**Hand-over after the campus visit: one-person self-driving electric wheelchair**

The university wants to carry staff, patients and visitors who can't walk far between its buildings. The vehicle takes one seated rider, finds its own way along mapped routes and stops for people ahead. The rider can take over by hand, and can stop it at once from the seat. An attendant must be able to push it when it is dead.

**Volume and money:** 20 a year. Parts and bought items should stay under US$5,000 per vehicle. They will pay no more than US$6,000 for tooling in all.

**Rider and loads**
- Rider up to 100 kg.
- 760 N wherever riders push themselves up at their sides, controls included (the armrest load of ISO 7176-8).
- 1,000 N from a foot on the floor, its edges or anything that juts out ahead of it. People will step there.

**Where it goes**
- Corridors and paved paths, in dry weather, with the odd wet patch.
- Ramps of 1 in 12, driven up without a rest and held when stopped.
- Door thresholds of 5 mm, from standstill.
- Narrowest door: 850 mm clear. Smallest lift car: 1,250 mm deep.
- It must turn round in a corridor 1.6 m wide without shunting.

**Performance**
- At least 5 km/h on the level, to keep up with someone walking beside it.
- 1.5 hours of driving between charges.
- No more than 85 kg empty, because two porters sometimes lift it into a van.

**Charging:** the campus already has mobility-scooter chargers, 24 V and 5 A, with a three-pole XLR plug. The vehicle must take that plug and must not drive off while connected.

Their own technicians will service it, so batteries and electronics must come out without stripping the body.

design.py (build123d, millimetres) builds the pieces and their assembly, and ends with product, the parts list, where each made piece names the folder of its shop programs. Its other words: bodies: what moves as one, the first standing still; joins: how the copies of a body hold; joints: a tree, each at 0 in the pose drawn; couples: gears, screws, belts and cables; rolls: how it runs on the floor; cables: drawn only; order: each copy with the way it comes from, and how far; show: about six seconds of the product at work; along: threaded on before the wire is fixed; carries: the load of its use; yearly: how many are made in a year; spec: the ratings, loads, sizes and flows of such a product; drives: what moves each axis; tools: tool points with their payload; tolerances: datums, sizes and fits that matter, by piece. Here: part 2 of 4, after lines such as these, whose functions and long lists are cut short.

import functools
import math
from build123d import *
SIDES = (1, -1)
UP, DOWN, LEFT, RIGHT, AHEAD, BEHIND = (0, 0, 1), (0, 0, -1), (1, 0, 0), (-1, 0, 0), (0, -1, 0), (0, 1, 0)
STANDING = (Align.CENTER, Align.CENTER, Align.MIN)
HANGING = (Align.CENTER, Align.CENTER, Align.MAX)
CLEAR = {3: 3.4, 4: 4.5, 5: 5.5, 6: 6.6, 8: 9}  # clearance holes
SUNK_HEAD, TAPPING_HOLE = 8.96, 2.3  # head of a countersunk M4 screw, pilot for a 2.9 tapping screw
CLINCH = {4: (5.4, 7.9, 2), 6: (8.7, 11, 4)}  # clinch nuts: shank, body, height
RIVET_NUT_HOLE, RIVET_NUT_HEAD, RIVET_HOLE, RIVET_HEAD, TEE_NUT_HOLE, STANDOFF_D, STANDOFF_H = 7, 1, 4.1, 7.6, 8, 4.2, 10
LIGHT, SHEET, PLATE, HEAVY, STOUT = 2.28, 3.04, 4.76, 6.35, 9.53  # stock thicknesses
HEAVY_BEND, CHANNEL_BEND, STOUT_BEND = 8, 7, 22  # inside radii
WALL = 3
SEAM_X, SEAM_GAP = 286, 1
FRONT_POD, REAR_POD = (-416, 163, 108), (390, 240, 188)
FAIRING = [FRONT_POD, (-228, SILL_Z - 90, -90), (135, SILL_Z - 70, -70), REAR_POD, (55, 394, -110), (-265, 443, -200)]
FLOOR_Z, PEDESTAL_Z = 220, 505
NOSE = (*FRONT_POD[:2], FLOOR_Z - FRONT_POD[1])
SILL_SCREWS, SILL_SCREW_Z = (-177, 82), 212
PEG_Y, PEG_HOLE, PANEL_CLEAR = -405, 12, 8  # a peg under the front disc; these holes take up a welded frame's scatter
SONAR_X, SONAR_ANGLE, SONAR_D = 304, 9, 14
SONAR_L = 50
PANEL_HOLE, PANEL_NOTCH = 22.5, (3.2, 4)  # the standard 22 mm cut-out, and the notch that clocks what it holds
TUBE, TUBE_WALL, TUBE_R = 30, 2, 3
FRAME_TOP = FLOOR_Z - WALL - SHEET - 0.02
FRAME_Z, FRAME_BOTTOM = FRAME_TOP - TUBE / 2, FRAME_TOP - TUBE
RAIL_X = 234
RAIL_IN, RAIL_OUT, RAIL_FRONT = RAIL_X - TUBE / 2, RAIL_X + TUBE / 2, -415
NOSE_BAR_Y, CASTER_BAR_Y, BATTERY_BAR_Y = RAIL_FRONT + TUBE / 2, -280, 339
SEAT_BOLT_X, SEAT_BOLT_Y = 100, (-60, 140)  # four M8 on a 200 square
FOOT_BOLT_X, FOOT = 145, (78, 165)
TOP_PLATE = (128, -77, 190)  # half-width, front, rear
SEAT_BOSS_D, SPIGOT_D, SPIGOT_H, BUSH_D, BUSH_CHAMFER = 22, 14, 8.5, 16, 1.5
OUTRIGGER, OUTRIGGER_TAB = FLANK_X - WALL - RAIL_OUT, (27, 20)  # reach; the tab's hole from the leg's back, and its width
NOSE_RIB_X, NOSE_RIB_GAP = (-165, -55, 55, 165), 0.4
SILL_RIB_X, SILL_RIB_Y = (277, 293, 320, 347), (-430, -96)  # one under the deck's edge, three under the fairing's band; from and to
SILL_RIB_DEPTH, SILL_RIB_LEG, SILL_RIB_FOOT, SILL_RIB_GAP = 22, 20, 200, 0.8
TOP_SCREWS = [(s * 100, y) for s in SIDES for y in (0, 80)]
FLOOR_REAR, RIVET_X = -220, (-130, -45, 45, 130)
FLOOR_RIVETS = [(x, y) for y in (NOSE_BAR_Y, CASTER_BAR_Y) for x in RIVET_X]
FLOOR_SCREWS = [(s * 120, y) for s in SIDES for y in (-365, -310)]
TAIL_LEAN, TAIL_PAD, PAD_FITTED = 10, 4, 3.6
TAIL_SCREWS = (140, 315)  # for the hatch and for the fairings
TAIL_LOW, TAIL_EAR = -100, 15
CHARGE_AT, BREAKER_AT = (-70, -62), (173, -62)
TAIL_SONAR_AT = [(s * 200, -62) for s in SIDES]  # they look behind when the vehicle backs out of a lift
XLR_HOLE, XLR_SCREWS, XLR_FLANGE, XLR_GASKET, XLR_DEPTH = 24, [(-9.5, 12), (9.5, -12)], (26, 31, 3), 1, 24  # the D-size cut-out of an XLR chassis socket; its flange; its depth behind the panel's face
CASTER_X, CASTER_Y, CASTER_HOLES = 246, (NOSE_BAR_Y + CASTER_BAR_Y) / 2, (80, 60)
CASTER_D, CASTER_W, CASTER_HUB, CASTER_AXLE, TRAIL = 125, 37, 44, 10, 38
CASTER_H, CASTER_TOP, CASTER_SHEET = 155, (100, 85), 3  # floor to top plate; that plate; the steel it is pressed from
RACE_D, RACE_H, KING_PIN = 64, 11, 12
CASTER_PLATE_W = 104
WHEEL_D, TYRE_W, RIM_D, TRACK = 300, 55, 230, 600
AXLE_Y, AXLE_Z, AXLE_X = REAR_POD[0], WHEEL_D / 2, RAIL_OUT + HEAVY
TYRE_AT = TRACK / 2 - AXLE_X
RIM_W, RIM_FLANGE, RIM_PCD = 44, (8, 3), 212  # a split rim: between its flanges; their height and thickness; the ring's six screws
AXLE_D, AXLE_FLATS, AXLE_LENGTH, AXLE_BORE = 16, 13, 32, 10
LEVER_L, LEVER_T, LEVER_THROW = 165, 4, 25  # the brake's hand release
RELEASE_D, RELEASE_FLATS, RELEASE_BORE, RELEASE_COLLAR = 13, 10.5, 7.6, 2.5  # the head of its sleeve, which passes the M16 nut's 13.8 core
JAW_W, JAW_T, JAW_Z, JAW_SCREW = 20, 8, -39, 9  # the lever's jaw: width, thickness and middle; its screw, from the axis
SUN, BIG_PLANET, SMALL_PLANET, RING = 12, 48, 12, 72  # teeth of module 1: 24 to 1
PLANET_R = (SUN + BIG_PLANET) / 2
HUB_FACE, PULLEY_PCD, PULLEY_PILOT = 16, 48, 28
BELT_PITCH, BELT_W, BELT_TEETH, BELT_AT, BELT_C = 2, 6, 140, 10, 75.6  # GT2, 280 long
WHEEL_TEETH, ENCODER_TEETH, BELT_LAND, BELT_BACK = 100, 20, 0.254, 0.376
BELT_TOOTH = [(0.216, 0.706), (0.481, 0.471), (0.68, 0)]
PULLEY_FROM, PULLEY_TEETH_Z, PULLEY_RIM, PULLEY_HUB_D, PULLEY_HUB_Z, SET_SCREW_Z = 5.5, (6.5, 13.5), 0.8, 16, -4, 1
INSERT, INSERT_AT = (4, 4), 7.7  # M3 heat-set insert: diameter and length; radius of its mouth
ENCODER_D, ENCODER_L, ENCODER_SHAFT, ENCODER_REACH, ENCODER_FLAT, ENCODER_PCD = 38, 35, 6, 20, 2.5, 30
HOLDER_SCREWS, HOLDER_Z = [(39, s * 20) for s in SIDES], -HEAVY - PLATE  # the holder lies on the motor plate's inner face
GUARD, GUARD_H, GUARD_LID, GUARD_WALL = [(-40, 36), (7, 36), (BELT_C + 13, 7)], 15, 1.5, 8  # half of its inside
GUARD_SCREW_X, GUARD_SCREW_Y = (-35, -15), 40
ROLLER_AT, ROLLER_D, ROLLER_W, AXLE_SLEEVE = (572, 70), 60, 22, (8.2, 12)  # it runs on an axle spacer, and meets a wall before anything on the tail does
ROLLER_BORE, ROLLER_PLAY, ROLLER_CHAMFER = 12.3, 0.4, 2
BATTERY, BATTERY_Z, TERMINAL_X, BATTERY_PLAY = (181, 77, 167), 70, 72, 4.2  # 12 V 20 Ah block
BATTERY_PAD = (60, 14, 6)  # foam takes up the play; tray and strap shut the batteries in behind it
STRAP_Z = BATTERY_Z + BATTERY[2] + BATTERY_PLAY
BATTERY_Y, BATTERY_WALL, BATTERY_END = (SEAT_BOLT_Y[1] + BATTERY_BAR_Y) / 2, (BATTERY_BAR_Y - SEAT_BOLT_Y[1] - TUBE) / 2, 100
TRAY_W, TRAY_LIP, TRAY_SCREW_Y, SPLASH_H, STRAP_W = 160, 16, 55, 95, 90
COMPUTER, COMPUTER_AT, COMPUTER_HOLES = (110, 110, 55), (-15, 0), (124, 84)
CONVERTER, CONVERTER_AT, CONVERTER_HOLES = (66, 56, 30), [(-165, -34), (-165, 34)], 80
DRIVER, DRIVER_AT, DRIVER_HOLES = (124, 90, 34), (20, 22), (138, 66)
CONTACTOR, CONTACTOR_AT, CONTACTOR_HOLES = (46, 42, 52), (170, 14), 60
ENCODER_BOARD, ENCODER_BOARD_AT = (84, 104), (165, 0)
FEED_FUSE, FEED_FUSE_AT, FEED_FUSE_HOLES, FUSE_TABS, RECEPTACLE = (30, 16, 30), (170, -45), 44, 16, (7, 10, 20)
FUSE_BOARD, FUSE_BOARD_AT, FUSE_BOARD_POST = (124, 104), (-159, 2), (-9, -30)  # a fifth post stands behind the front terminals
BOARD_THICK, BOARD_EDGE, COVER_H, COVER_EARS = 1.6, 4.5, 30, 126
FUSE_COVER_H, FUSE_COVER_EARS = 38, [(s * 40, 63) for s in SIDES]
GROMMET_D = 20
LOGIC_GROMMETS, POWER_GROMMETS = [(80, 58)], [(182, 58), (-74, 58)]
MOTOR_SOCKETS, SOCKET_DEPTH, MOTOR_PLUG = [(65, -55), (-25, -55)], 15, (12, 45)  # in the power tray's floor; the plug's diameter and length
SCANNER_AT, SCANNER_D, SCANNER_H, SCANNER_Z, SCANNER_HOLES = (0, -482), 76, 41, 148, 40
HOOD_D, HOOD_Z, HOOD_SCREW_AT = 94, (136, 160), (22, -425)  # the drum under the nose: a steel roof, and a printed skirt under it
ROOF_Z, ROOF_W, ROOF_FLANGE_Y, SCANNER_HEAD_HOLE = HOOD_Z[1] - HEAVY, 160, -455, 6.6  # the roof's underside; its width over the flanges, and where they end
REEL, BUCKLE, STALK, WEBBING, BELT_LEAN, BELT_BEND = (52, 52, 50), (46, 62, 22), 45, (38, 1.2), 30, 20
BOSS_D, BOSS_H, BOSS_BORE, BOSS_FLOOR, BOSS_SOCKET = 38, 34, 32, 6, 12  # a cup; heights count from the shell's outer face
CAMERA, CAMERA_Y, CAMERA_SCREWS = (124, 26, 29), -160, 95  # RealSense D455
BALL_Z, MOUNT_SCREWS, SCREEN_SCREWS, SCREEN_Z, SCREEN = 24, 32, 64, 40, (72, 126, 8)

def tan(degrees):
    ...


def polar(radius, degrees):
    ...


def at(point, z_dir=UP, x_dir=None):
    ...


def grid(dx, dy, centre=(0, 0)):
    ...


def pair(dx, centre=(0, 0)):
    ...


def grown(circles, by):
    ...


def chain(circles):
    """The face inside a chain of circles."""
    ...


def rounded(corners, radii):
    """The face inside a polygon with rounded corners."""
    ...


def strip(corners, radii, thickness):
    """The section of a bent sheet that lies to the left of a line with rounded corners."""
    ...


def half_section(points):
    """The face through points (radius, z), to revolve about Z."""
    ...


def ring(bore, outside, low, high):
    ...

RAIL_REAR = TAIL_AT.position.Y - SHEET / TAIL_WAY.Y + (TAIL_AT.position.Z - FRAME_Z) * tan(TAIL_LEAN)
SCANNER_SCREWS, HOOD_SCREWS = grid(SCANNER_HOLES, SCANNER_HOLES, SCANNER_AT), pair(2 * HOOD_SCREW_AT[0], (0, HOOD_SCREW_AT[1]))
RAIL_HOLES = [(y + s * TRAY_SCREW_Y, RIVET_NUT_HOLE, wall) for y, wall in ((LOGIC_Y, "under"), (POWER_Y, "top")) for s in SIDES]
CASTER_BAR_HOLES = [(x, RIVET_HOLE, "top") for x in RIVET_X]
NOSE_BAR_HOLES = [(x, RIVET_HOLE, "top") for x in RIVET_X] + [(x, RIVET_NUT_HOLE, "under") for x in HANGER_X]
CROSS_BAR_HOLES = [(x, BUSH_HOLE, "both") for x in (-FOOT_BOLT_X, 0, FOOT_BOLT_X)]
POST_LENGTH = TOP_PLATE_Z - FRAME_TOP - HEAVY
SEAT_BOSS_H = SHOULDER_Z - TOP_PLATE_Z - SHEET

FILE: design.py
def square_tube(start, end, holes=(), mitre=0):
    """Along x; the far end may lean."""
    with BuildPart() as tube:
        with BuildSketch(Plane.YZ.offset(start)):
            RectangleRounded(TUBE, TUBE, TUBE_R)
            RectangleRounded(TUBE - 2 * TUBE_WALL, TUBE - 2 * TUBE_WALL, TUBE_R - TUBE_WALL, mode=Mode.SUBTRACT)
        extrude(amount=end - start + TUBE)
        split(bisect_by=Plane((end, 0, 0), z_dir=(-1, 0, -tan(mitre))))
        for x, d, wall in holes:
            with Locations((x, 0, {"top": TUBE, "under": -TUBE, "both": 0}[wall])):
                Cylinder(d / 2, 2 * TUBE, mode=Mode.SUBTRACT)
    return tube.part


def make_rail():
    return square_tube(RAIL_FRONT, RAIL_REAR, RAIL_HOLES, TAIL_LEAN)


def make_nose_bar():
    return square_tube(-RAIL_IN, RAIL_IN, NOSE_BAR_HOLES)


def make_caster_bar():
    return square_tube(-RAIL_IN, RAIL_IN, CASTER_BAR_HOLES)


def make_cross_bar():
    return square_tube(-RAIL_IN, RAIL_IN, CROSS_BAR_HOLES)


def make_post():
    return square_tube(0, POST_LENGTH)


@functools.cache
def make_left_outrigger():
    """Seen from the front, from the rail out to the fairing; its tab is tapped M6 at the height y = 0."""
    hole, width = OUTRIGGER_TAB
    low, high = FRAME_BOTTOM + TUBE_R - SILL_SCREW_Z, FRAME_TOP - TUBE_R - SILL_SCREW_Z
    with BuildPart() as outrigger:
        extrude(Plane.XZ * strip([(0, 0), (OUTRIGGER, 0), (OUTRIGGER, hole + width / 2)], [HEAVY_BEND + HEAVY], HEAVY), amount=TUBE, both=True)
        with BuildSketch():
            Polygon((0, low), (OUTRIGGER - 40, -width / 2), (OUTRIGGER + 1, -width / 2), (OUTRIGGER + 1, width / 2), (OUTRIGGER - 40, width / 2), (0, high), align=None)
        extrude(amount=2 * hole, mode=Mode.INTERSECT)
        fillet(outrigger.edges().filter_by(Axis.X).group_by(Axis.Z)[-1], 3)
        with Locations(at((OUTRIGGER, 0, hole), LEFT)):
            Cylinder(3, 3 * HEAVY, mode=Mode.SUBTRACT)
    return outrigger.part


def make_right_outrigger():
    with BuildPart() as outrigger:
        mirror(make_left_outrigger(), Plane.YZ)
    return outrigger.part


def channel(width, low):
    """The section of a heavy plate whose underside lies at the height low, with two flanges folded up to the frame."""
    return strip([(-width / 2, FRAME_BOTTOM), (-width / 2, low), (width / 2, low), (width / 2, FRAME_BOTTOM)], [CHANNEL_BEND + HEAVY] * 2, HEAVY)


def make_scanner_bracket():
    """Welded under the nose bar. Its round end roofs the scanner and stands proud of it all round, so a foot or a wall meets steel."""
    rear, flat = RAIL_FRONT + TUBE, ROOF_W / 2 - CHANNEL_BEND - HEAVY
    with BuildPart() as bracket:
        extrude(Plane.XZ.offset(-rear) * channel(ROOF_W, ROOF_Z), amount=rear - ROOF_FLANGE_Y, dir=AHEAD)
        extrude(Plane.XY.offset(ROOF_Z) * chain([(*SCANNER_AT, HOOD_D / 2), *((s * (flat - 6), NOSE_BAR_Y, 5) for s in SIDES)]), amount=HEAVY, dir=UP)
        with Locations([(*p, ROOF_Z) for p in SCANNER_SCREWS]):  # the heads of the scanner's screws lie in these holes, and locate it
            Cylinder(SCANNER_HEAD_HOLE / 2, HEAVY, align=STANDING, mode=Mode.SUBTRACT)
        with Locations([(*p, ROOF_Z) for p in HOOD_SCREWS]):  # tapped M5
            Cylinder(2.5, HEAVY, align=STANDING, mode=Mode.SUBTRACT)
    return bracket.part


def make_nose_rib():
    """Seen from the left: it takes a foot on the deck's nose."""
    low, high, front = FRAME_BOTTOM + TUBE_R, FRAME_TOP - TUBE_R, NOSE[0] - NOSE[2]
    with BuildPart() as rib:
        with BuildSketch():
            Polygon((front, low), (RAIL_FRONT, low), (RAIL_FRONT, high), (RAIL_FRONT - 9, FLOOR_Z), (front, FLOOR_Z), align=None)
            with Locations(NOSE[:2]):
                Circle(NOSE[2] - WALL - NOSE_RIB_GAP, mode=Mode.INTERSECT)
        extrude(amount=PLATE)
    return rib.part


def make_sill_rib():
    """Seen from the left: it follows the sill's underside, takes a foot there, and stands on two legs between the front outriggers."""
    front, rear = PEG_Y + OUTRIGGER_TAB[0], SILL_SCREWS[0] + OUTRIGGER_TAB[0] - HEAVY
    under = lambda depth: chain(grown(FAIRING, -WALL - SILL_RIB_GAP - depth))
    with BuildPart() as rib:
        with BuildSketch():
            with Locations((SILL_RIB_Y[0], FLOOR_Z - SILL_RIB_DEPTH / 2)):
                Rectangle(SILL_RIB_Y[1] - SILL_RIB_Y[0], FRONT_POD[2], align=Align.MIN)
            add(under(SILL_RIB_DEPTH), mode=Mode.SUBTRACT)
            with Locations((front, SILL_RIB_FOOT), (rear - SILL_RIB_LEG, SILL_RIB_FOOT)):
                Rectangle(SILL_RIB_LEG, FRONT_POD[2], align=Align.MIN)
            add(under(0), mode=Mode.INTERSECT)
        extrude(amount=SHEET)
    return rib.part


def make_seat_boss():
    """Its spigot is longer than the shell's sheet is thick, so the seat's rib always bears on steel."""
    with BuildPart() as boss:
        Cylinder(SPIGOT_D / 2, SPIGOT_H, align=STANDING)
        chamfer(boss.edges().sort_by(Axis.Z)[-1], 0.5)
        Cylinder(SEAT_BOSS_D / 2, SEAT_BOSS_H, align=HANGING)
        Hole(4)
    return boss.part


def make_frame_bush():
    """Welded through a tube at its chamfers, dressed flush, and tapped M8 for the pedestal or the battery strap."""
    with BuildPart() as bush:
        Cylinder(BUSH_D / 2, TUBE, align=HANGING)
        chamfer(bush.edges().filter_by(GeomType.CIRCLE), BUSH_CHAMFER)
        Hole(4)
    return bush.part


def make_pedestal_foot():
    with BuildPart() as foot:
        with BuildSketch():
            with Locations((sum(FOOT) / 2, 0)):
                RectangleRounded(FOOT[1] - FOOT[0], TUBE + 8, 4)
            with Locations((FOOT_BOLT_X, 0)):
                Circle(CLEAR[8] / 2, mode=Mode.SUBTRACT)
            with Locations((SEAT_BOLT_X, 0)):  # vents the post
                Circle(4, mode=Mode.SUBTRACT)
        extrude(amount=HEAVY)
    return foot.part


def make_top_plate():
    half, front, rear = TOP_PLATE
    with BuildPart() as plate:
        with BuildSketch():
            with Locations((0, (front + rear) / 2)):
                RectangleRounded(2 * half, rear - front, 10)
            with Locations((0, sum(SEAT_BOLT_Y) / 2)):
                RectangleRounded(140, 150, 20, mode=Mode.SUBTRACT)
            with Locations(TOP_SCREWS):
                Circle(CLINCH[6][0] / 2, mode=Mode.SUBTRACT)
        extrude(amount=SHEET)
    return plate.part


TAIL_NUTS = [(s * x, 0) for s in SIDES for x in TAIL_SCREWS]
CHARGE_SCREWS = [(x - CHARGE_AT[0], y + CHARGE_AT[1]) for x, y in XLR_SCREWS]


def make_tail_panel():
    """Closes the frame, takes the hatch and the rear pods, and carries charge socket, breaker and the rear sonars."""
    half = [(RAIL_OUT + 6, TAIL_LOW), (RAIL_OUT + 6, -TAIL_EAR - 20), (SEAM_X, -TAIL_EAR), (TAIL_SCREWS[1] + TAIL_EAR, -TAIL_EAR), (TAIL_SCREWS[1] + TAIL_EAR, TAIL_EAR)]
    with BuildPart() as panel:
        with BuildSketch():
            add(rounded(half + [(-x, y) for x, y in half[::-1]], 6))
            with Locations(TAIL_NUTS):
                Circle(CLINCH[6][0] / 2, mode=Mode.SUBTRACT)
            for (x, y), d in ((CHARGE_AT, XLR_HOLE), (BREAKER_AT, 11.2), *((where, SONAR_D) for where in TAIL_SONAR_AT)):
                with Locations((-x, y)):
                    Circle(d / 2, mode=Mode.SUBTRACT)
            with Locations(CHARGE_SCREWS):  # tapped M3
                Circle(1.5, mode=Mode.SUBTRACT)
        extrude(amount=-SHEET)
    return panel.part


GUARD_HOLES, HOLDER_HOLES = [(-x, -GUARD_SCREW_Y) for x in GUARD_SCREW_X], [(-x, y) for x, y in HOLDER_SCREWS]


def make_motor_plate():
    """Seen from the left, about the axle: the motor comes up a slot, whose sides take its torque on two flats, and the tail carries the anti-tip roller."""
    roller, top = (ROLLER_AT[0] - AXLE_Y, ROLLER_AT[1] - AXLE_Z), FRAME_TOP - 8 - AXLE_Z
    half, mouth = AXLE_FLATS / 2 + 0.1, GUARD_SCREW_Y + 8
    with BuildPart() as plate:
        with BuildSketch():
            add(chain([(-44, -GUARD_SCREW_Y, 8), (*GUARD_HOLES[0], 8), (75, -75, -40), (*roller, 15), (70, top - 10, 10), (-44, top - 8, 8)]))
            with BuildSketch(mode=Mode.SUBTRACT):
                Circle(AXLE_D / 2 + 0.1)
                Rectangle(2 * half, 2 * AXLE_D, mode=Mode.INTERSECT)
                Polygon((half, 0), (-half, 0), (-half, 3 - mouth), (-half - 2, -mouth - 1), (half + 2, -mouth - 1), (half, 3 - mouth), align=None)
            with Locations(HOLDER_HOLES):  # tapped M4
                Circle(2, mode=Mode.SUBTRACT)
            with Locations(GUARD_HOLES):
                Circle(CLEAR[3] / 2, mode=Mode.SUBTRACT)
            with Locations(roller):
                Circle(4.2, mode=Mode.SUBTRACT)
        extrude(amount=HEAVY)
    return plate.part


def make_floor_plate():
    with BuildPart() as plate:
        with BuildSketch():
            with Locations((0, (RAIL_FRONT + FLOOR_REAR) / 2)):
                RectangleRounded(2 * RAIL_OUT - 8, FLOOR_REAR - RAIL_FRONT, 8)
            with Locations(FLOOR_SCREWS):
                Circle(CLINCH[4][0] / 2, mode=Mode.SUBTRACT)
            with Locations(FLOOR_RIVETS):
                Circle(RIVET_HOLE / 2, mode=Mode.SUBTRACT)
        extrude(amount=SHEET)
        with Locations([(x, y, SHEET) for x, y in FLOOR_RIVETS]):
            CounterSinkHole(RIVET_HOLE / 2, RIVET_HEAD / 2, counter_sink_angle=90)
    return plate.part


def make_battery_tray():
    half, wall, low = BATTERY[0] / 2 + BATTERY_PLAY, BATTERY_WALL, BATTERY_Z - SHEET
    with BuildPart() as tray:
        extrude(Plane.YZ * strip([(-wall, FRAME_Z), (-wall, low), (wall, low), (wall, FRAME_Z)], [SHEET + 3.5] * 2, SHEET), amount=half - 8, both=True)
        extrude(Plane.XZ * strip([(-half - SHEET, low + BATTERY_END), (-half - SHEET, low), (half + SHEET, low), (half + SHEET, low + BATTERY_END)], [SHEET + 3.5] * 2, SHEET), amount=wall - 14, both=True)
        with BuildSketch(Plane.XZ):
            with Locations((0, (low + FRAME_BOTTOM) / 2 + 5)):
                RectangleRounded(80, 50, 20)
        extrude(amount=wall, both=True, mode=Mode.SUBTRACT)
    return tray.part


def make_battery_strap():
    low, high, wall, bolt = FRAME_TOP, STRAP_Z, BATTERY[1] + BATTERY_PLAY, (BATTERY_BAR_Y - SEAT_BOLT_Y[1]) / 2
    with BuildPart() as strap:
        line = [(-bolt - 12, low), (-wall, low), (-wall, high), (wall, high), (wall, low), (bolt + 12, low)]
        extrude(Plane.YZ * strip(line, [SHEET + 3.5, 3.5, 3.5, SHEET + 3.5], SHEET), amount=STRAP_W / 2, both=True)
        with GridLocations(0, 2 * bolt, 1, 2):
            Hole(CLEAR[8] / 2, high)
    return strap.part


def make_battery_pad():
    """Stuck in the tray and the strap; the batteries squeeze it by 25 to 30 %."""
    with BuildPart() as pad:
        with BuildSketch():
            RectangleRounded(*BATTERY_PAD[:2], 2)
        extrude(amount=-BATTERY_PAD[2])
    return pad.part


def board_holes(size, centre=(0, 0)):
    holes = grid(size[0] - 2 * BOARD_EDGE, size[1] - 2 * BOARD_EDGE) + ([FUSE_BOARD_POST] if size == FUSE_BOARD else [])
    return [(centre[0] + x, centre[1] + y) for x, y in holes]


COVER_SCREWS = [(ENCODER_BOARD_AT[0], ENCODER_BOARD_AT[1] + s * COVER_EARS / 2) for s in SIDES]
LOGIC_SCREWS = grid(*COMPUTER_HOLES, COMPUTER_AT) + [p for spot in CONVERTER_AT for p in pair(CONVERTER_HOLES, spot)] + COVER_SCREWS
POWER_SCREWS = grid(*DRIVER_HOLES, DRIVER_AT) + pair(CONTACTOR_HOLES, CONTACTOR_AT) + pair(FEED_FUSE_HOLES, FEED_FUSE_AT) + [(FUSE_BOARD_AT[0] + x, FUSE_BOARD_AT[1] + y) for x, y in FUSE_COVER_EARS]
TRAY_SCREWS = grid(2 * RAIL_X, 2 * TRAY_SCREW_Y)


TRAY_END, TRAY_BEND = RAIL_OUT - 3, LIGHT + 2.5
tray_holes = lambda nuts, standoffs, grommets: [(TRAY_SCREWS, CLEAR[5]), (nuts, CLINCH[4][0]), (standoffs, STANDOFF_D), (grommets, GROMMET_D)]


def make_logic_tray():
    """Hangs under the rails, and comes down with four screws while the body stays on; its upper face is z = 0."""
    half = TRAY_W / 2
    with BuildPart() as sheet:
        extrude(Plane.YZ * strip([(half, -TRAY_LIP), (half, 0), (-half, 0), (-half, -TRAY_LIP)], [TRAY_BEND] * 2, LIGHT), amount=TRAY_END, both=True)
        for spots, d in tray_holes(LOGIC_SCREWS, board_holes(ENCODER_BOARD, ENCODER_BOARD_AT), LOGIC_GROMMETS):
            with Locations(spots):
                Hole(d / 2)
    return sheet.part


def make_power_tray():
    """Lies across the rails; its ends stand up against the tyres' spray. Its upper face is z = 0."""
    half, end = TRAY_W / 2, TRAY_END + LIGHT
    with BuildPart() as sheet:
        extrude(Plane.YZ * strip([(-half, TRAY_LIP), (-half, -LIGHT), (half, -LIGHT), (half, TRAY_LIP)], [TRAY_BEND] * 2, LIGHT), amount=end - 2 * TRAY_BEND, both=True)
        extrude(Plane.XZ * strip([(-end, SPLASH_H), (-end, -LIGHT), (end, -LIGHT), (end, SPLASH_H)], [TRAY_BEND] * 2, LIGHT), amount=half - 2 * TRAY_BEND, both=True)
        fillet(sheet.edges().filter_by(Axis.X).group_by(Axis.Z)[-1], 12)
        for spots, d in tray_holes(POWER_SCREWS, board_holes(FUSE_BOARD, FUSE_BOARD_AT), POWER_GROMMETS) + [(MOTOR_SOCKETS, PANEL_HOLE)]:
            with Locations(spots):
                Hole(d / 2)
    return sheet.part


def circuit_board(size):
    with BuildPart() as board:
        with BuildSketch():
            Rectangle(*size)
            with Locations(board_holes(size)):
                Circle(1.6, mode=Mode.SUBTRACT)
        extrude(amount=BOARD_THICK)
    return board.part


def make_encoder_board():
    return circuit_board(ENCODER_BOARD)


def make_fuse_board():
    return circuit_board(FUSE_BOARD)


def make_board_cover():
    width, length = ENCODER_BOARD[0] + 7, ENCODER_BOARD[1] + 7
    with BuildPart() as lid:
        with BuildSketch():
            RectangleRounded(width, length, 4)
        extrude(amount=COVER_H)
        with BuildSketch():
            SlotCenterToCenter(COVER_EARS, 14, rotation=90)
        extrude(amount=3)
        with BuildSketch():
            RectangleRounded(width - 4, length - 4, 2)
        extrude(amount=COVER_H - 2, mode=Mode.SUBTRACT)
        with Locations((-width / 2, 0)):  # the leads come in from the middle of the tray
            Box(8, length - 14, COVER_H - 6, align=STANDING, mode=Mode.SUBTRACT)
        with Locations((0, 0, COVER_H)), GridLocations(12, 0, 5, 1):  # vents
            Box(3, 50, 6, mode=Mode.SUBTRACT)
        with GridLocations(0, COVER_EARS, 1, 2):
            Hole(CLEAR[4] / 2)
    return lid.part


def make_fuse_cover():
    """A roof over the fuse board, closed toward the tyre and the tail; it lifts off over the leads."""
    width, length = FUSE_BOARD[0] + 7, FUSE_BOARD[1] + 7
    with BuildPart() as lid:
        with BuildSketch():
            RectangleRounded(width, length, 4)
        extrude(amount=FUSE_COVER_H)
        with BuildSketch():
            with Locations([(x, y - 7) for x, y in FUSE_COVER_EARS]):
                SlotCenterToCenter(14, 14, rotation=90)
        extrude(amount=3)
        with BuildSketch():
            RectangleRounded(width - 4, length - 4, 2)
        extrude(amount=FUSE_COVER_H - 2, mode=Mode.SUBTRACT)
        for where, size in (((width / 2, 0), (8, length - 20)), ((0, -length / 2), (width - 24, 8))):  # the leads come in at the terminals
            with Locations(where):
                Box(*size, FUSE_COVER_H / 2, align=STANDING, mode=Mode.SUBTRACT)
        with Locations(FUSE_COVER_EARS):
            Hole(CLEAR[4] / 2)
    return lid.part


# ---------------------------------------------------------------- casters and rollers
def make_caster_plate():
    """A channel under the frame's corner: its flanges are welded to the rail and to the two front bars, and its floor is tapped M8 for the caster."""
    with BuildPart() as plate:
        extrude(Plane.YZ * channel(CASTER_BAR_Y - NOSE_BAR_Y + HEAVY, CASTER_H), amount=CASTER_PLATE_W / 2, both=True)
        with Locations([(*p, CASTER_H) for p in grid(*CASTER_HOLES)]):
            Cylinder(4, HEAVY, align=STANDING, mode=Mode.SUBTRACT)
    return plate.part


CROWN_Z = CASTER_H - CASTER_SHEET - RACE_H


def make_caster_top():
    """The bought caster's plate, with its upper ball race and its king pin, which is riveted under the fork."""
    plate_z, rivet_z = CASTER_H - CASTER_SHEET, CROWN_Z - CASTER_SHEET - 0.2
    with BuildPart() as top:
        with BuildSketch(Plane.XY.offset(plate_z)):
            RectangleRounded(*CASTER_TOP, 8)
            with Locations(grid(*CASTER_HOLES)):
                Circle(CLEAR[8] / 2, mode=Mode.SUBTRACT)
        extrude(amount=CASTER_SHEET)
        revolve(half_section([(0, plate_z), (RACE_D / 2 - 9, plate_z), (RACE_D / 2 - 3, plate_z - 5), (KING_PIN / 2, plate_z - 5), (KING_PIN / 2, rivet_z), (9, rivet_z), (6, rivet_z - 3), (0, rivet_z - 3)]), Axis.Z)
    return top.part


def make_caster_fork():
    """Pressed steel, with the lower ball race and the axle bolt."""
    half = CASTER_HUB / 2 + CASTER_SHEET
    side = [(TRAIL, CASTER_D / 2, 13), (RACE_D / 2 - 2, CROWN_Z - 1, 2), (2 - RACE_D / 2, CROWN_Z - 1, 2), (2 - RACE_D / 2, CROWN_Z - RACE_H, 2)]
    with BuildPart() as fork:
        extrude(Plane.XZ * strip([(half, 0), (half, CROWN_Z), (-half, CROWN_Z), (-half, 0)], [2.5 * CASTER_SHEET] * 2, CASTER_SHEET), amount=CASTER_D, both=True)
        extrude(Plane.YZ * chain(side), amount=CASTER_D, both=True, mode=Mode.INTERSECT)
        revolve(half_section([(0, CROWN_Z), (RACE_D / 2, CROWN_Z), (RACE_D / 2 - 3, CROWN_Z + RACE_H - 5.2), (0, CROWN_Z + RACE_H - 5.2)]), Axis.Z)
        Hole(KING_PIN / 2 + 0.1, CASTER_H)
        with Locations(at((0, TRAIL, CASTER_D / 2), LEFT)):
            Cylinder(CASTER_AXLE / 2, 2 * half + 16)
        with BuildSketch([at((s * half, TRAIL, CASTER_D / 2), (s, 0, 0)) for s in SIDES]):  # bolt head and nut
            RegularPolygon(8, 6, major_radius=False)
        extrude(amount=6.5)
    return fork.part


def make_caster_wheel():
    bore, half = CASTER_AXLE / 2 + 0.1, CASTER_HUB / 2 - 0.2
    side = [(bore, half), (14, half), (17, 4), (41, 4), (44, CASTER_W / 2), (CASTER_D / 2, CASTER_W / 2)]
    with BuildPart() as wheel:
        revolve(half_section(side + [(r, -z) for r, z in side[::-1]]), Axis.Z)
        fillet([e for e in wheel.edges().filter_by(GeomType.CIRCLE) if e.radius > CASTER_D / 2 - 1], 6)
    return wheel.part


def sleeve(bore, outside, length):
    with BuildPart() as part:
        revolve(ring(bore, outside, 0, length), Axis.Z)
    return part.part


def make_axle_spacer():
    return sleeve(*AXLE_SLEEVE, ROLLER_W)


def make_anti_tip_roller():
    with BuildPart() as roller:
        revolve(ring(ROLLER_BORE, ROLLER_D, ROLLER_PLAY, ROLLER_W - ROLLER_PLAY), Axis.Z)
        chamfer([e for e in roller.edges().filter_by(GeomType.CIRCLE) if e.radius > ROLLER_BORE], ROLLER_CHAMFER)
    return roller.part


# ---------------------------------------------------------------- wheel encoders
pitch_radius = lambda teeth: teeth * BELT_PITCH / math.tau
BELT_SLOPE = math.asin((pitch_radius(WHEEL_TEETH) - pitch_radius(ENCODER_TEETH)) / BELT_C)
BELT_RUN = BELT_C * math.cos(BELT_SLOPE)
WHEEL_PHASE = 90 - math.degrees(BELT_SLOPE) + 180 / WHEEL_TEETH  # where a belt tooth lies on each pulley
ENCODER_PHASE = 90 - math.degrees(BELT_SLOPE - (BELT_RUN - BELT_PITCH / 2) / pitch_radius(ENCODER_TEETH))
ENCODER_SCREWS = [(BELT_C + x, y) for x, y in (polar(ENCODER_PCD / 2, a) for a in (0, 120, 240))]
PULLEY_SCREWS = [polar(PULLEY_PCD / 2, a) for a in (0, 120, 240)]
PULLEY_SEAT = HUB_FACE - 6


def toothed(teeth):
    """The section of a GT2 pulley."""
    tip = pitch_radius(teeth) - BELT_LAND
    with BuildSketch() as wheel:
        Circle(tip)
        with PolarLocations(tip - 0.15, teeth):
            Circle(0.64, mode=Mode.SUBTRACT)
    return Plane.XY.offset(PULLEY_TEETH_Z[0]) * wheel.face()


def make_wheel_pulley():
    flange = 2 * pitch_radius(WHEEL_TEETH) + 3
    with BuildPart() as pulley:
        extrude(toothed(WHEEL_TEETH), amount=PULLEY_TEETH_Z[1] - PULLEY_TEETH_Z[0], dir=UP)
        revolve(ring(0, flange, PULLEY_FROM, PULLEY_TEETH_Z[0]), Axis.Z)
        revolve(ring(0, flange, PULLEY_TEETH_Z[1], HUB_FACE), Axis.Z)
        Hole(PULLEY_PILOT / 2 + 0.15, 2 * HUB_FACE)
        with Locations([at((*p, PULLEY_FROM), DOWN) for p in PULLEY_SCREWS]):
            CounterBoreHole(CLEAR[4] / 2, 4, PULLEY_SEAT - PULLEY_FROM)
    return pulley.part

def make_encoder_pulley():
    with BuildPart() as pulley:
        extrude(toothed(ENCODER_TEETH), amount=PULLEY_TEETH_Z[1] - PULLEY_TEETH_Z[0], dir=UP)
        revolve(ring(0, PULLEY_HUB_D, PULLEY_HUB_Z, PULLEY_TEETH_Z[0]), Axis.Z)
        revolve(ring(0, PULLEY_HUB_D, PULLEY_TEETH_Z[1], PULLEY_TEETH_Z[1] + PULLEY_RIM), Axis.Z)
        Hole(ENCODER_SHAFT / 2 + 0.05)
        with Locations(at((0, 0, SET_SCREW_Z), LEFT)):
            Cylinder(CLEAR[3] / 2, PULLEY_HUB_D, align=STANDING, mode=Mode.SUBTRACT)
            with Locations((0, 0, INSERT_AT)):
                Cylinder(INSERT[0] / 2, 2 * INSERT[1], mode=Mode.SUBTRACT)
    return pulley.part


def make_encoder_holder():
    with BuildPart() as holder:
        with BuildSketch():
            add(chain([(*HOLDER_SCREWS[1], 10), (BELT_C, 0, 22), (*HOLDER_SCREWS[0], 10)]))
            for spots, d in (([(BELT_C, 0)], 20.3), (ENCODER_SCREWS, CLEAR[3])):
                with Locations(spots):
                    Circle(d / 2, mode=Mode.SUBTRACT)
            with Locations(HOLDER_SCREWS):  # slots to tension the belt
                SlotOverall(CLEAR[4] + 5, CLEAR[4], mode=Mode.SUBTRACT)
        extrude(amount=PLATE)
    return holder.part


def make_belt_guard():
    """Covers both nips of the belt. It is open to the rear, and slides in between motor plate and wheel; the lower pair of holes takes the screws."""
    inside, radii = GUARD + [(x, -y) for x, y in GUARD[::-1]], [36, 8, 8, 36]
    with BuildPart() as guard:
        extrude(strip(inside, radii, GUARD_WALL), amount=GUARD_H + GUARD_LID, dir=UP)
        extrude(Plane.XY.offset(GUARD_H) * rounded(inside, [0, *radii, 0]), amount=GUARD_LID, dir=UP)
        with Locations((0, 0, GUARD_H)):  # here the wheel's hub is the lid
            Box(2 * GUARD_SCREW_Y, 3 * GUARD_SCREW_Y, GUARD_LID, align=STANDING, mode=Mode.SUBTRACT)
        with Locations([(x, s * GUARD_SCREW_Y) for x in GUARD_SCREW_X for s in SIDES]):
            Hole(TAPPING_HOLE / 2)
    return guard.part


# ---------------------------------------------------------------- bought: the hub motor and its inside
HUB_BEARING, STUB_BEARING, ROTOR_BEARING = (20, 37, 18, 27), (15, 32, 96, 105), (10, 19, 0, 5)  # bore, outside, from, to
ROTOR_BEARINGS_Z, PLANET_ANGLES, PLANET_PIN = (30, 66), (0, 120, 240), 6
MOTOR_PLAY = 0.04


def make_motor_axle():
    """The fixed axle with the motor's housing, the planet carrier and the stub."""
    with BuildPart() as axle:
        revolve(half_section([(AXLE_BORE / 2, -AXLE_LENGTH), (AXLE_D / 2, -AXLE_LENGTH), (AXLE_D / 2, 0), (13, 0), (13, 5), (10, 5), (10, 27), (13, 27), (13, 31), (39, 31), (39, 72), (6.5, 72), (6.5, 71),
                              (9.5, 71), (9.5, 66), (35, 66), (35, 35), (9.5, 35), (9.5, 30), (7, 30), (7, 29), (AXLE_BORE / 2, 29)]), Axis.Z)
        with Locations(pair(AXLE_FLATS + 4)):
            Box(4, AXLE_D, AXLE_LENGTH, align=HANGING, mode=Mode.SUBTRACT)
        with BuildSketch(Plane.XY.offset(72)):
            with PolarLocations(PLANET_R, 3):
                Circle(PLANET_PIN / 2)
            with PolarLocations(PLANET_R, 3, 60):
                Circle(4.5)
        extrude(amount=19)
        revolve(half_section([(0, 91), (35, 91), (35, 95), (10, 95), (10, 96), (7.5, 96), (7.5, 105), (0, 105)]), Axis.Z)
    return axle.part


def make_motor_stator():
    with BuildPart() as stator:
        revolve(ring(45, 70, 49, 64), Axis.Z)
        with Locations((0, 0, 49)), PolarLocations(27.5, 12):  # winding slots
            Box(7, 6, 15, align=STANDING, mode=Mode.SUBTRACT)
    return stator.part


def make_motor_brake():
    with BuildPart() as brake:
        revolve(half_section([(8, 35), (35, 35), (35, 48.5), (15, 48.5), (15, 47), (28, 47), (28, 44.6), (8, 44.6)]), Axis.Z)
    return brake.part


def make_release_sleeve():
    """Runs in the axle, round the lead, and stays in the motor; a face cam at its end lifts the armature and rests in a detent, inside the unit. Its head has two flats for the lever."""
    with BuildPart() as release:
        revolve(ring(RELEASE_BORE, AXLE_BORE - MOTOR_PLAY, JAW_Z, 29), Axis.Z)
        revolve(ring(RELEASE_BORE, RELEASE_D, JAW_Z - JAW_T / 2 - RELEASE_COLLAR, JAW_Z + JAW_T / 2 + RELEASE_COLLAR), Axis.Z)
        with Locations([(0, s * (RELEASE_FLATS / 2 + 1), JAW_Z) for s in SIDES]):
            Box(RELEASE_D, 2, JAW_T + 0.2, mode=Mode.SUBTRACT)
    return release.part


JAW_PLACE = at((JAW_SCREW, JAW_W / 2, JAW_Z), BEHIND)


def make_brake_lever():
    """The hand release. Its open jaw slides on the sleeve's flats from the side, once the axle's nut is on, so it never has to pass lead or plug; a screw across its mouth draws it shut."""
    face = JAW_Z + JAW_T / 2
    with BuildPart() as lever:
        extrude(Plane.XY.offset(face) * chain([(0, 0, JAW_W / 2 - 1), (-LEVER_L, 0, 7)]), amount=LEVER_T, dir=DOWN)
        with BuildSketch(Plane.XY.offset(face)):
            RectangleRounded(2 * JAW_SCREW + 10, JAW_W, 1)
        extrude(amount=-JAW_T)
        with BuildSketch(Plane.XY.offset(face)):
            Circle(RELEASE_D / 2 + 0.1)
            Rectangle(JAW_W, RELEASE_D, align=(Align.MIN, Align.CENTER))
            Rectangle(2 * JAW_W, RELEASE_FLATS, mode=Mode.INTERSECT)
        extrude(amount=-JAW_T, mode=Mode.SUBTRACT)
        with Locations(JAW_PLACE):  # clear in the near prong, tapped M4 in the far one
            CounterBoreHole(2, CLEAR[4] / 2, JAW_W / 2, JAW_W)
        with Locations((-LEVER_L, 0, face - LEVER_T)):  # grip
            Cylinder(6, 24, align=HANGING)
    return lever.part


def make_motor_rotor():
    """Shaft, brake disc, magnets and sun."""
    shaft = ROTOR_BEARING[0] / 2 - MOTOR_PLAY / 2
    with BuildPart() as rotor:
        revolve(half_section([(0, 30), (shaft, 30), (shaft, 35.1), (6.5, 35.1), (6.5, 44.9), (26, 44.9), (26, 46.7), (6.5, 46.7), (6.5, 49), (22, 49), (22, 64), (6.5, 64), (6.5, 65.9),
                              (shaft, 65.9), (shaft, 73), (SUN / 2, 73), (SUN / 2, 80), (0, 80)]), Axis.Z)
    return rotor.part


def make_motor_planet():
    """The stepped planet's large wheel, of nylon: 69 N at peak torque, 25 MPa at the tooth's root."""
    with BuildPart() as planet:
        revolve(ring(10, BIG_PLANET - 0.2, 73, 80), Axis.Z)
    return planet.part


def make_motor_pinion():
    """The stepped planet's small wheel, of hardened steel: 278 N at peak torque, 115 MPa at the tooth's root."""
    bore = PLANET_PIN / 2 + MOTOR_PLAY / 2
    with BuildPart() as pinion:
        revolve(half_section([(bore, 72.1), (5, 72.1), (5, 80), (SMALL_PLANET / 2 - 0.1, 80), (SMALL_PLANET / 2 - 0.1, 90.9), (bore, 90.9)]), Axis.Z)
    return pinion.part


def make_motor_ring_gear():
    with BuildPart() as gear:
        revolve(ring(RING, RING + 8, 81, 91), Axis.Z)
    return gear.part


RIM_SCREWS, RIM_FACE = [polar(RIM_PCD / 2, 30 + 60 * k) for k in range(6)], TYRE_AT + RIM_W / 2


def make_motor_hub():
    """With the rim and its inner flange."""
    seat, rim, inner = HUB_BEARING[1] / 2 + MOTOR_PLAY / 2, RIM_D / 2, RIM_FACE - RIM_W
    high, thick = RIM_FLANGE
    with BuildPart() as hub:
        revolve(half_section([(10.5, HUB_FACE - 3), (PULLEY_PILOT / 2, HUB_FACE - 3), (PULLEY_PILOT / 2, HUB_FACE), (32, HUB_FACE), (60, 24), (60, TYRE_AT - 2), (rim - 4, TYRE_AT - 2), (rim - 4, inner - thick),
                              (rim + high, inner - thick), (rim + high, inner), (rim, inner), (rim, RIM_FACE), (rim - 4, RIM_FACE), (rim - 4, TYRE_AT + 2), (60, TYRE_AT + 2), (60, 81), (56, 81), (56, 28),
                              (seat, 28), (seat, HUB_BEARING[2] - 0.1), (10.5, HUB_BEARING[2] - 0.1)]), Axis.Z)
        with Locations((0, 0, TYRE_AT)), PolarLocations(86, 6):
            Cylinder(17, 10, mode=Mode.SUBTRACT)
        with Locations([(*p, RIM_FACE) for p in RIM_SCREWS]):
            Cylinder(6, RIM_W / 2, align=HANGING)
            Hole(2.5, 14)
        with Locations([(*polar(PULLEY_PCD / 2, a + WHEEL_PHASE), HUB_FACE) for a in PLANET_ANGLES]):
            Cylinder(2, 9, align=STANDING, mode=Mode.SUBTRACT)
    return hub.part


def make_rim_ring():
    """The rim's outer flange; it clamps the tyre's foot against the inner one."""
    with BuildPart() as flange:
        revolve(ring(RIM_PCD - 12, RIM_D + 2 * RIM_FLANGE[0], RIM_FACE, RIM_FACE + RIM_FLANGE[1]), Axis.Z)
        with Locations(RIM_SCREWS):
            Hole(CLEAR[5] / 2)
    return flange.part


def make_motor_cover():
    seat, gear = STUB_BEARING[1] / 2 + MOTOR_PLAY / 2, RING / 2 + 4
    with BuildPart() as lid:
        revolve(half_section([(gear, 81), (60, 81), (60, 85), (43, 90), (43, 97), (22, 108), (0, 108), (0, 106), (13, 106), (13, 105.1), (seat, 105.1), (seat, 96), (RING / 2, 96), (RING / 2, 91), (gear, 91)]), Axis.Z)
        with Locations((0, 0, 84)), PolarLocations(54, 6):  # screw heads
            Cylinder(3.5, 5, align=STANDING)
    return lid.part


def sealed_bearing(bore, outside, low, high):
    with BuildPart() as bearing:
        revolve(ring(bore, outside, low, high), Axis.Z)
        for z in (low, high - 0.4):
            revolve(ring(bore + 3, outside - 3, z, z + 0.4), Axis.Z, mode=Mode.SUBTRACT)
    return bearing.part


def make_tyre():
    with BuildPart() as tyre:
        revolve(ring(RIM_D - 6, WHEEL_D, -TYRE_W / 2, TYRE_W / 2), Axis.Z)  # stretched on the rim
        fillet([e for e in tyre.edges().filter_by(GeomType.CIRCLE) if e.radius > RIM_D / 2 + 1], 20)
        for side in SIDES:  # its foot is squeezed between the flanges
            revolve(ring(0, RIM_D + 2 * RIM_FLANGE[0] + 1, side * (RIM_W / 2 + 0.5), side * TYRE_W), Axis.Z, mode=Mode.SUBTRACT)
        for z in (-6, 4):
            revolve(ring(WHEEL_D - 5, WHEEL_D + 1, z, z + 2), Axis.Z, mode=Mode.SUBTRACT)
    return tyre.part


def belt_point(s, h):
    """The point that lies s along the belt, clockwise from the top of the wheel's pulley, and h outside the pitch line."""
    r1, r2, a = pitch_radius(WHEEL_TEETH), pitch_radius(ENCODER_TEETH), BELT_SLOPE
    if s < BELT_RUN:
        return (r1 + h) * math.sin(a) + s * math.cos(a), (r1 + h) * math.cos(a) - s * math.sin(a)
    s -= BELT_RUN
    if s < r2 * (math.pi - 2 * a):
        t = math.pi / 2 - a - s / r2
        return BELT_C + (r2 + h) * math.cos(t), (r2 + h) * math.sin(t)
    s -= r2 * (math.pi - 2 * a)
    if s < BELT_RUN:
        return BELT_C + (r2 + h) * math.sin(a) - s * math.cos(a), -(r2 + h) * math.cos(a) - s * math.sin(a)
    t = a - math.pi / 2 - (s - BELT_RUN) / r1
    return (r1 + h) * math.cos(t), (r1 + h) * math.sin(t)


def make_timing_belt():
    half = [(u, -BELT_LAND - depth) for u, depth in BELT_TOOTH]
    inside = [belt_point((k + 0.5) * BELT_PITCH + u, h) for k in range(BELT_TEETH) for u, h in [(-u, h) for u, h in half[::-1]] + half]
    back = chain([(0, 0, pitch_radius(WHEEL_TEETH) + BELT_BACK), (BELT_C, 0, pitch_radius(ENCODER_TEETH) + BELT_BACK)])
    with BuildPart() as belt:
        extrude(Plane.XY.offset(-BELT_W / 2) * Face(back.outer_wire(), [Wire.make_polygon(inside)]), amount=BELT_W, dir=UP)
    return belt.part


def make_encoder_body():
    with BuildPart() as body:
        revolve(half_section([(0, -ENCODER_L), (ENCODER_D / 2, -ENCODER_L), (ENCODER_D / 2, 0), (10, 0), (10, 5), (ENCODER_SHAFT / 2 + 0.02, 5), (ENCODER_SHAFT / 2 + 0.02, -12), (0, -12)]), Axis.Z)
        with PolarLocations(ENCODER_PCD / 2, 3):
            Hole(1.5, 7)
    return body.part


def make_encoder_shaft():
    with BuildPart() as shaft:
        revolve(ring(0, ENCODER_SHAFT, -11.9, ENCODER_REACH), Axis.Z)
        with Locations((ENCODER_FLAT, 0, ENCODER_REACH)):
            Box(2, ENCODER_SHAFT, 12, align=(Align.MIN, Align.CENTER, Align.MAX), mode=Mode.SUBTRACT)
    return shaft.part


# ---------------------------------------------------------------- bought: electrics
FLANGE_T = 3


def make_battery():
    with BuildPart() as battery:
        with BuildSketch():
            RectangleRounded(*BATTERY[:2], 4)
        extrude(amount=BATTERY[2])
        chamfer(battery.edges().group_by(Axis.Z)[0] + battery.edges().group_by(Axis.Z)[-1], 3)
        with Locations([(*p, BATTERY[2]) for p in pair(2 * TERMINAL_X)]):  # M5 posts
            Cylinder(7, 8, align=STANDING)
    return battery.part


def make_terminal_boot():
    """Stretched by 6 % over a battery's post or a contactor's stud, and its lug."""
    with BuildPart() as boot:
        revolve(half_section([(6.6, 0), (9, 0), (9, 9), (7, 11), (4.5, 11), (4.5, 9), (6.6, 9)]), Axis.Z)
    return boot.part


def flanged_case(size, holes, fins):
    """A finned case on a flange with M4 clearance holes."""
    with BuildPart() as case:
        with BuildSketch():
            RectangleRounded(2 * max(x for x, _ in holes) + 12, size[1], 3)
            with Locations(holes):
                Circle(CLEAR[4] / 2, mode=Mode.SUBTRACT)
        extrude(amount=FLANGE_T)
        Box(*size, align=STANDING)
        if fins:
            with Locations((0, 0, size[2])), GridLocations(size[0] / (fins + 1), 0, fins, 1):
                Box(size[0] / (2 * fins + 2), size[1], 7, align=HANGING, mode=Mode.SUBTRACT)
    return case.part


COMPUTER_PORTS, PORT_Z = (-30, -10, 10, 30), 32
DRIVER_PORTS, DRIVER_CONTROL, STUDS = (-45, -15, 15, 45), (16, 12), 24


def make_computer():
    with BuildPart() as computer:
        add(flanged_case(COMPUTER, grid(*COMPUTER_HOLES), 10))
        with Locations([(s * COMPUTER[0] / 2, y, PORT_Z) for s in SIDES for y in COMPUTER_PORTS]):  # USB, HDMI and power plugs
            Box(12, 13, 8)
    return computer.part


def make_converter():
    return flanged_case(CONVERTER, pair(CONVERTER_HOLES), 6)


def make_driver():
    with BuildPart() as driver:
        add(flanged_case(DRIVER, grid(*DRIVER_HOLES), 10))
        with Locations([(x, -DRIVER[1] / 2, 20) for x in DRIVER_PORTS]):  # keyed plugs: motor, minus, plus, motor
            Box(20, 8, 12)
        with Locations([(*p, 20) for p in pair(DRIVER[0])]):  # serial port and inhibit input
            Box(8, 14, 8)
        with Locations((-DRIVER[0] / 2, *DRIVER_CONTROL)):  # enable, brake output and precharge
            Box(8, 12, 8)
    return driver.part


def make_contactor():
    with BuildPart() as contactor:
        add(flanged_case(CONTACTOR, pair(CONTACTOR_HOLES), 0))
        with Locations([(*p, CONTACTOR[2]) for p in pair(STUDS)]):  # M6 studs with their nuts
            Cylinder(7, 8, align=STANDING)
    return contactor.part


def make_feed_fuse():
    with BuildPart() as holder:
        add(flanged_case(FEED_FUSE, pair(FEED_FUSE_HOLES), 0))
        with Locations([(*p, FEED_FUSE[2]) for p in pair(FUSE_TABS)]):  # two 6.3 mm tabs, in their leads' insulated receptacles: 6 mm2 comes in, 1.5 mm2 goes out
            Box(*RECEPTACLE, align=STANDING)
    return holder.part


def make_motor_socket():
    """The tray's underside is z = 0; the plug comes from below."""
    bore = MOTOR_PLUG[0] / 2 + 0.05
    with BuildPart() as socket:
        revolve(half_section([(0, -1), (bore, -1), (bore, 0.5 - SOCKET_DEPTH), (bore + 0.5, -SOCKET_DEPTH), (9, -SOCKET_DEPTH), (9, -3), (14, -3), (14, 0), (11, 0), (11, 9), (0, 9)]), Axis.Z)
        with Locations((bore, 0, -1)):  # key
            Box(2, 2, 10, align=HANGING)
    return socket.part


def make_motor_plug():
    """Moulded on the motor's lead, and slim enough to pass the wheel's pulley, the axle's washer and its nut; its tip is z = 0."""
    d, length = MOTOR_PLUG
    with BuildPart() as plug_:
        revolve(half_section([(0, 0), (d / 2 - 0.5, 0), (d / 2, -0.5), (d / 2, 12 - length), (4, -length), (0, -length)]), Axis.Z)
        with Locations((d / 2, 0)):  # keyway
            Box(2.2, 2.2, 12, align=HANGING, mode=Mode.SUBTRACT)
    return plug_.part


def make_scanner():
    """From its base, which is z = 0, to the spinning head with its window."""
    with BuildPart() as scanner:
        revolve(half_section([(0, 0), (SCANNER_D / 2, 0), (SCANNER_D / 2, 18), (SCANNER_D / 2 - 2, 18), (SCANNER_D / 2 - 2, 20), (SCANNER_D / 2, 20), (SCANNER_D / 2 - 2, SCANNER_H - 3),
                              (SCANNER_D / 2 - 5, SCANNER_H), (0, SCANNER_H)]), Axis.Z)
        with Locations(grid(SCANNER_HOLES, SCANNER_HOLES)):
            Cylinder(1.5, 6, align=STANDING, mode=Mode.SUBTRACT)
    return scanner.part


def make_sonar():
    """The transducer, with its driver and amplifier potted in the barrel behind it."""
    with BuildPart() as sonar:
        revolve(half_section([(0, -SONAR_L), (SONAR_D / 2 - 0.05, -SONAR_L), (SONAR_D / 2 - 0.05, 0), (SONAR_D / 2 + 1, 0), (SONAR_D / 2, 1.2), (0, 1.2)]), Axis.Z)
    return sonar.part


def make_camera():
    """Its back is z = 0."""
    with BuildPart() as camera:
        with BuildSketch():
            SlotOverall(CAMERA[0], CAMERA[2])
        extrude(amount=CAMERA[1])
        fillet(camera.edges().group_by(Axis.Z)[0], 3)
        with BuildSketch(Plane.XY.offset(CAMERA[1])):
            SlotOverall(CAMERA[0] - 6, CAMERA[2] - 6)
        extrude(amount=-1.5, mode=Mode.SUBTRACT)
        with Locations(pair(CAMERA_SCREWS)):
            Cylinder(2, 7, align=STANDING, mode=Mode.SUBTRACT)
    return camera.part


def make_camera_glass():
    with BuildPart() as glass:
        with BuildSketch(Plane.XY.offset(CAMERA[1])):
            SlotOverall(CAMERA[0] - 6, CAMERA[2] - 6)
        extrude(amount=-1.5)
        with Locations([(x, 0, CAMERA[1]) for x in (-47.5, -11, 20, 47.5)]):  # imagers, colour camera and projector
            Hole(5, 0.6)
    return glass.part


def make_screen():
    with BuildPart() as screen:
        with BuildSketch():
            RectangleRounded(*SCREEN[:2], 8)
        extrude(amount=SCREEN[2])
        chamfer(screen.edges().group_by(Axis.Z)[0], 3)
        with Locations((0, 0, SCREEN[2])):
            Box(SCREEN[0] - 10, SCREEN[1] - 16, 0.8, mode=Mode.SUBTRACT)
        with GridLocations(0, SCREEN_SCREWS, 1, 2):
            Cylinder(2, 6, align=STANDING, mode=Mode.SUBTRACT)
    return screen.part


def make_mount_socket():
    with BuildPart() as socket:
        revolve(half_section([(0, 0), (24, 0), (24, 9), (16, BALL_Z + 4), (0, BALL_Z + 4)]), Axis.Z)
        with Locations((0, 0, BALL_Z)):
            Sphere(12.53, mode=Mode.SUBTRACT)
        with Locations(pair(MOUNT_SCREWS)):
            Cylinder(2, 7, align=STANDING, mode=Mode.SUBTRACT)
    return socket.part


def make_mount_ball():
    with BuildPart() as ball:
        with BuildSketch(Plane.XY.offset(SCREEN_Z)):
            RectangleRounded(30, SCREEN_SCREWS + 14, 7)
            with GridLocations(0, SCREEN_SCREWS, 1, 2):
                Circle(CLEAR[4] / 2, mode=Mode.SUBTRACT)
        extrude(amount=-FLANGE_T)
        with Locations((0, 0, BALL_Z)):
            Sphere(12.5)
            Cylinder(5.5, SCREEN_Z - BALL_Z, align=STANDING)
    return ball.part


def make_joystick_body():
    with BuildPart() as body:
        revolve(half_section([(0, -26), (11, -26), (11, 0), (21, 0), (21, 3), (12, 12), (0, 12)]), Axis.Z)
        with Locations((0, 0, 9)):
            Sphere(8.03, mode=Mode.SUBTRACT)
        with Locations((0, 11.5)):  # lug in the lid's notch, which sets ahead
            Box(3, 2.4, 2.5, align=HANGING)
    return body.part


def make_joystick_handle():
    with BuildPart() as handle:
        revolve(half_section([(0, 9), (3.5, 9), (3.5, 20), (8, 22), (13, 42), (0, 42)]), Axis.Z)
        fillet(handle.edges().sort_by(Axis.Z)[-1], 6)
        with Locations((0, 0, 9)):
            Sphere(8)
    return handle.part


def make_ring_nut():
    """M22 fixing ring; its face that bears on the panel is z = 0."""
    with BuildPart() as nut:
        revolve(ring(22, 29, -6, 0), Axis.Z)
        with PolarLocations(14.5, 12):
            Cylinder(1.4, 6, align=HANGING, mode=Mode.SUBTRACT)
    return nut.part


def make_stop_body():
    with BuildPart() as body:
        revolve(half_section([(0, -13), (11, -13), (11, 0), (14.75, 0), (14.75, 11), (9.17, 11), (9.17, 5), (0, 5)]), Axis.Z)
    return body.part


def make_stop_head():
    with BuildPart() as head:
        revolve(half_section([(0, 10.2), (9.02, 10.2), (9.02, 20), (20, 20), (20, 39), (0, 39)]), Axis.Z)
        fillet(head.edges().sort_by(Axis.Z)[-1], 9.5)
    return head.part


def contact_block(top, depth, blocks):
    with BuildPart() as contacts:
        with Locations((0, 0, top)):
            Box(30, 30, 6, align=HANGING)
            with GridLocations(10, 0, blocks, 1):
                Box(9.7, 38, depth + top, align=HANGING)
    return contacts.part


def make_key_head():
    with BuildPart() as head:
        revolve(half_section([(0, -16), (11, -16), (11, 0), (15, 0), (15, 7.5), (13.5, 9), (9.65, 9), (9.65, 2), (0, 2)]), Axis.Z)
        with Locations((0, 11.5)):  # lug in the hole's notch
            Box(3, 2.4, 1.6, align=HANGING)
    return head.part


def make_key_lock():
    with BuildPart() as lock:
        revolve(ring(0, 19, 2, 10.5), Axis.Z)
        with BuildSketch(Plane.YZ):
            with Locations((0, 17)):
                Rectangle(8, 14)
            with Locations((0, 32)):
                RectangleRounded(24, 20, 7)
        extrude(amount=1, both=True)
    return lock.part


def xlr_flange():
    with BuildSketch() as flange:
        RectangleRounded(*XLR_FLANGE[:2], 3.5)
        with Locations(XLR_SCREWS):
            Circle(CLEAR[3] / 2, mode=Mode.SUBTRACT)
    return flange.face()


XLR_RING = (15.8, 19.3)  # the gap that takes the plug's shell


def make_charge_socket():
    """Female XLR, as on mobility scooters: plus, minus and inhibit each lie 3 deep in a 2.4 hole of the insulator, out of reach of a key or finger. The flange's back is z = 0."""
    face = XLR_FLANGE[2]
    with BuildPart() as socket:
        extrude(xlr_flange(), amount=face, dir=UP)
        Cylinder(XLR_HOLE / 2 - 0.2, XLR_GASKET + XLR_DEPTH, align=HANGING)
        revolve(ring(*XLR_RING, face - 18, face), Axis.Z, mode=Mode.SUBTRACT)
        with Locations([(*polar(4, a), face) for a in (0, 180, 270)]):
            Hole(1.2, 12)
        with Locations((0, XLR_HOLE / 2 + 1, face)):  # the latch's tab
            Box(7, 1.5, 5, align=STANDING)
    return socket.part


def make_charge_cap():
    """One rubber moulding: the gasket under the socket's flange, a strap, and the cap that plugs its mouth."""
    face, edge = XLR_FLANGE[2], -XLR_FLANGE[1] / 2
    with BuildPart() as cap:
        extrude(xlr_flange(), amount=XLR_GASKET, dir=DOWN)
        Hole(XLR_HOLE / 2 - 0.2)
        extrude(Plane.YZ * strip([(-10, face + 2.5), (edge - 8, face + 2.5), (edge - 8, -XLR_GASKET), (edge + 1, -XLR_GASKET)], [3, 3], XLR_GASKET), amount=4, both=True)
        revolve(ring(0, XLR_HOLE - 1, face, face + 3), Axis.Z)
        revolve(ring(*XLR_RING, face - 4, face), Axis.Z)
    return cap.part


def make_breaker():
    """The panel's back is z = 0."""
    with BuildPart() as breaker:
        Box(29, 15, 32, align=HANGING)
        revolve(half_section([(0, 0), (5.5, 0), (5.5, 12), (3, 12), (3, 18), (0, 18)]), Axis.Z)
        with Locations([(*p, -32) for p in pair(18)]):
            Box(6.3, 4, 9, align=HANGING)
    return breaker.part


def rubber_grommet(bore, hole, panel):
    with BuildPart() as grommet:
        half = [(bore / 2, 2), (hole / 2 + 2.5, 2), (hole / 2 + 2.5, 0), (hole / 2, 0)]
        revolve(half_section(half + [(r, -panel - z) for r, z in half[::-1]]), Axis.Z)
    return grommet.part


def make_boss_cap():
    """The boss's rim is z = 0."""
    with BuildPart() as cap:
        grip = BOSS_BORE / 2 + 0.2
        revolve(half_section([(0, 0), (grip - 2, 0), (grip - 2, -4), (grip - 0.5, -4), (grip, -3.5), (grip, 0), (BOSS_D / 2, 0), (BOSS_D / 2 - 1.5, 1.5), (0, 1.5)]), Axis.Z)
    return cap.part


def make_tube_plug():
    """The tube's end is z = 0."""
    with BuildPart() as plug:
        with BuildSketch():
            RectangleRounded(TUBE, TUBE, TUBE_R)
        extrude(amount=4)
        fillet(plug.edges().group_by(Axis.Z)[-1], 1.6)
        for inset, top, height, mode in [(3.2, 0, 13, Mode.ADD), *((TUBE_WALL - 0.04, -2 - 2.8 * k, 0.9, Mode.ADD) for k in range(4)), (4.8, 0, 13, Mode.SUBTRACT)]:  # sleeve, ribs, hollow
            with BuildSketch(Plane.XY.offset(top)):
                RectangleRounded(TUBE - 2 * inset, TUBE - 2 * inset, TUBE_R - TUBE_WALL)
            extrude(amount=-height, mode=mode)
    return plug.part


def cable_tie(d):
    """Drawn round a tube of the frame and a lead that lies on its +x face."""
    corner = TUBE / 2 - TUBE_R
    inside = [(corner, corner, TUBE_R), (-corner, corner, TUBE_R), (-corner, -corner, TUBE_R), (corner, -corner, TUBE_R), ((TUBE + d) / 2, 0, d / 2)]
    with BuildPart() as tie:
        with BuildSketch():
            add(chain(grown(inside, 1.3)))
            add(chain(inside), mode=Mode.SUBTRACT)
        extrude(amount=2.4, both=True)
        with Locations((-TUBE / 2, 0)):
            Box(5.6, 8, 8, align=(Align.MAX, Align.CENTER, Align.CENTER))
    return tie.part


def make_belt_reel():
    """On its bracket, with an M8 thread at the origin; x runs to the rear. A metre of webbing winds to 42 across, and the tongue stands at the rider's hip."""
    length, height, depth = REEL
    with BuildPart() as reel:
        with BuildSketch():
            with Locations((length / 2 - 14, 12 - height / 2)):
                RectangleRounded(length, height, 6)
        extrude(amount=depth)
        chamfer(reel.edges().group_by(Axis.Z)[-1], 4)
        with Locations(Location((10, 0, 20), (0, 0, BELT_LEAN))):
            with Locations((0, STALK / 2 + 5)):
                Box(WEBBING[0], STALK + 10, WEBBING[1])
            with Locations((0, STALK + 20)):  # the tongue's grip
                Box(BUCKLE[0], 26, 7)
            with Locations((0, STALK + 45)):  # its blade, with the latch's window
                Box(24, 26, 3)
                Box(12, 10, 3, mode=Mode.SUBTRACT)
        Cylinder(4, 11, align=STANDING, mode=Mode.SUBTRACT)
    return reel.part


def make_belt_buckle():
    """On its bracket, with an M8 thread at the origin; its stalk runs along y, and holds it at the rider's hip, above the cushion."""
    width, length, thickness = BUCKLE
    with BuildPart() as buckle:
        with BuildSketch(Plane.XY.offset(15)):
            with Locations((0, STALK + length / 2)):
                RectangleRounded(width, length, 8)
        extrude(amount=thickness)
        chamfer(buckle.edges().group_by(Axis.Z)[-1], 3)
        Cylinder(13, 19, align=STANDING)
        with Locations((0, STALK / 2, 17.5)):
            Box(24, STALK, 3)
        with Locations((0, STALK + length, 20)):  # the tongue's slot
            Box(25, 50, 3.5, mode=Mode.SUBTRACT)
        with Locations((0, STALK + length, 29)):  # the release button lies sunk beside it
            Box(28, 4, 8, mode=Mode.SUBTRACT)
        Cylinder(4, 14, align=STANDING, mode=Mode.SUBTRACT)
    return buckle.part


# ---------------------------------------------------------------- standard parts
BUTTON_HEADS = {3: (5.7, 1.65, 2), 4: (7.6, 2.2, 2.5), 5: (9.5, 2.75, 3), 6: (10.5, 3.3, 4), 8: (14, 4.4, 5)}  # ISO 7380: diameter, height, key
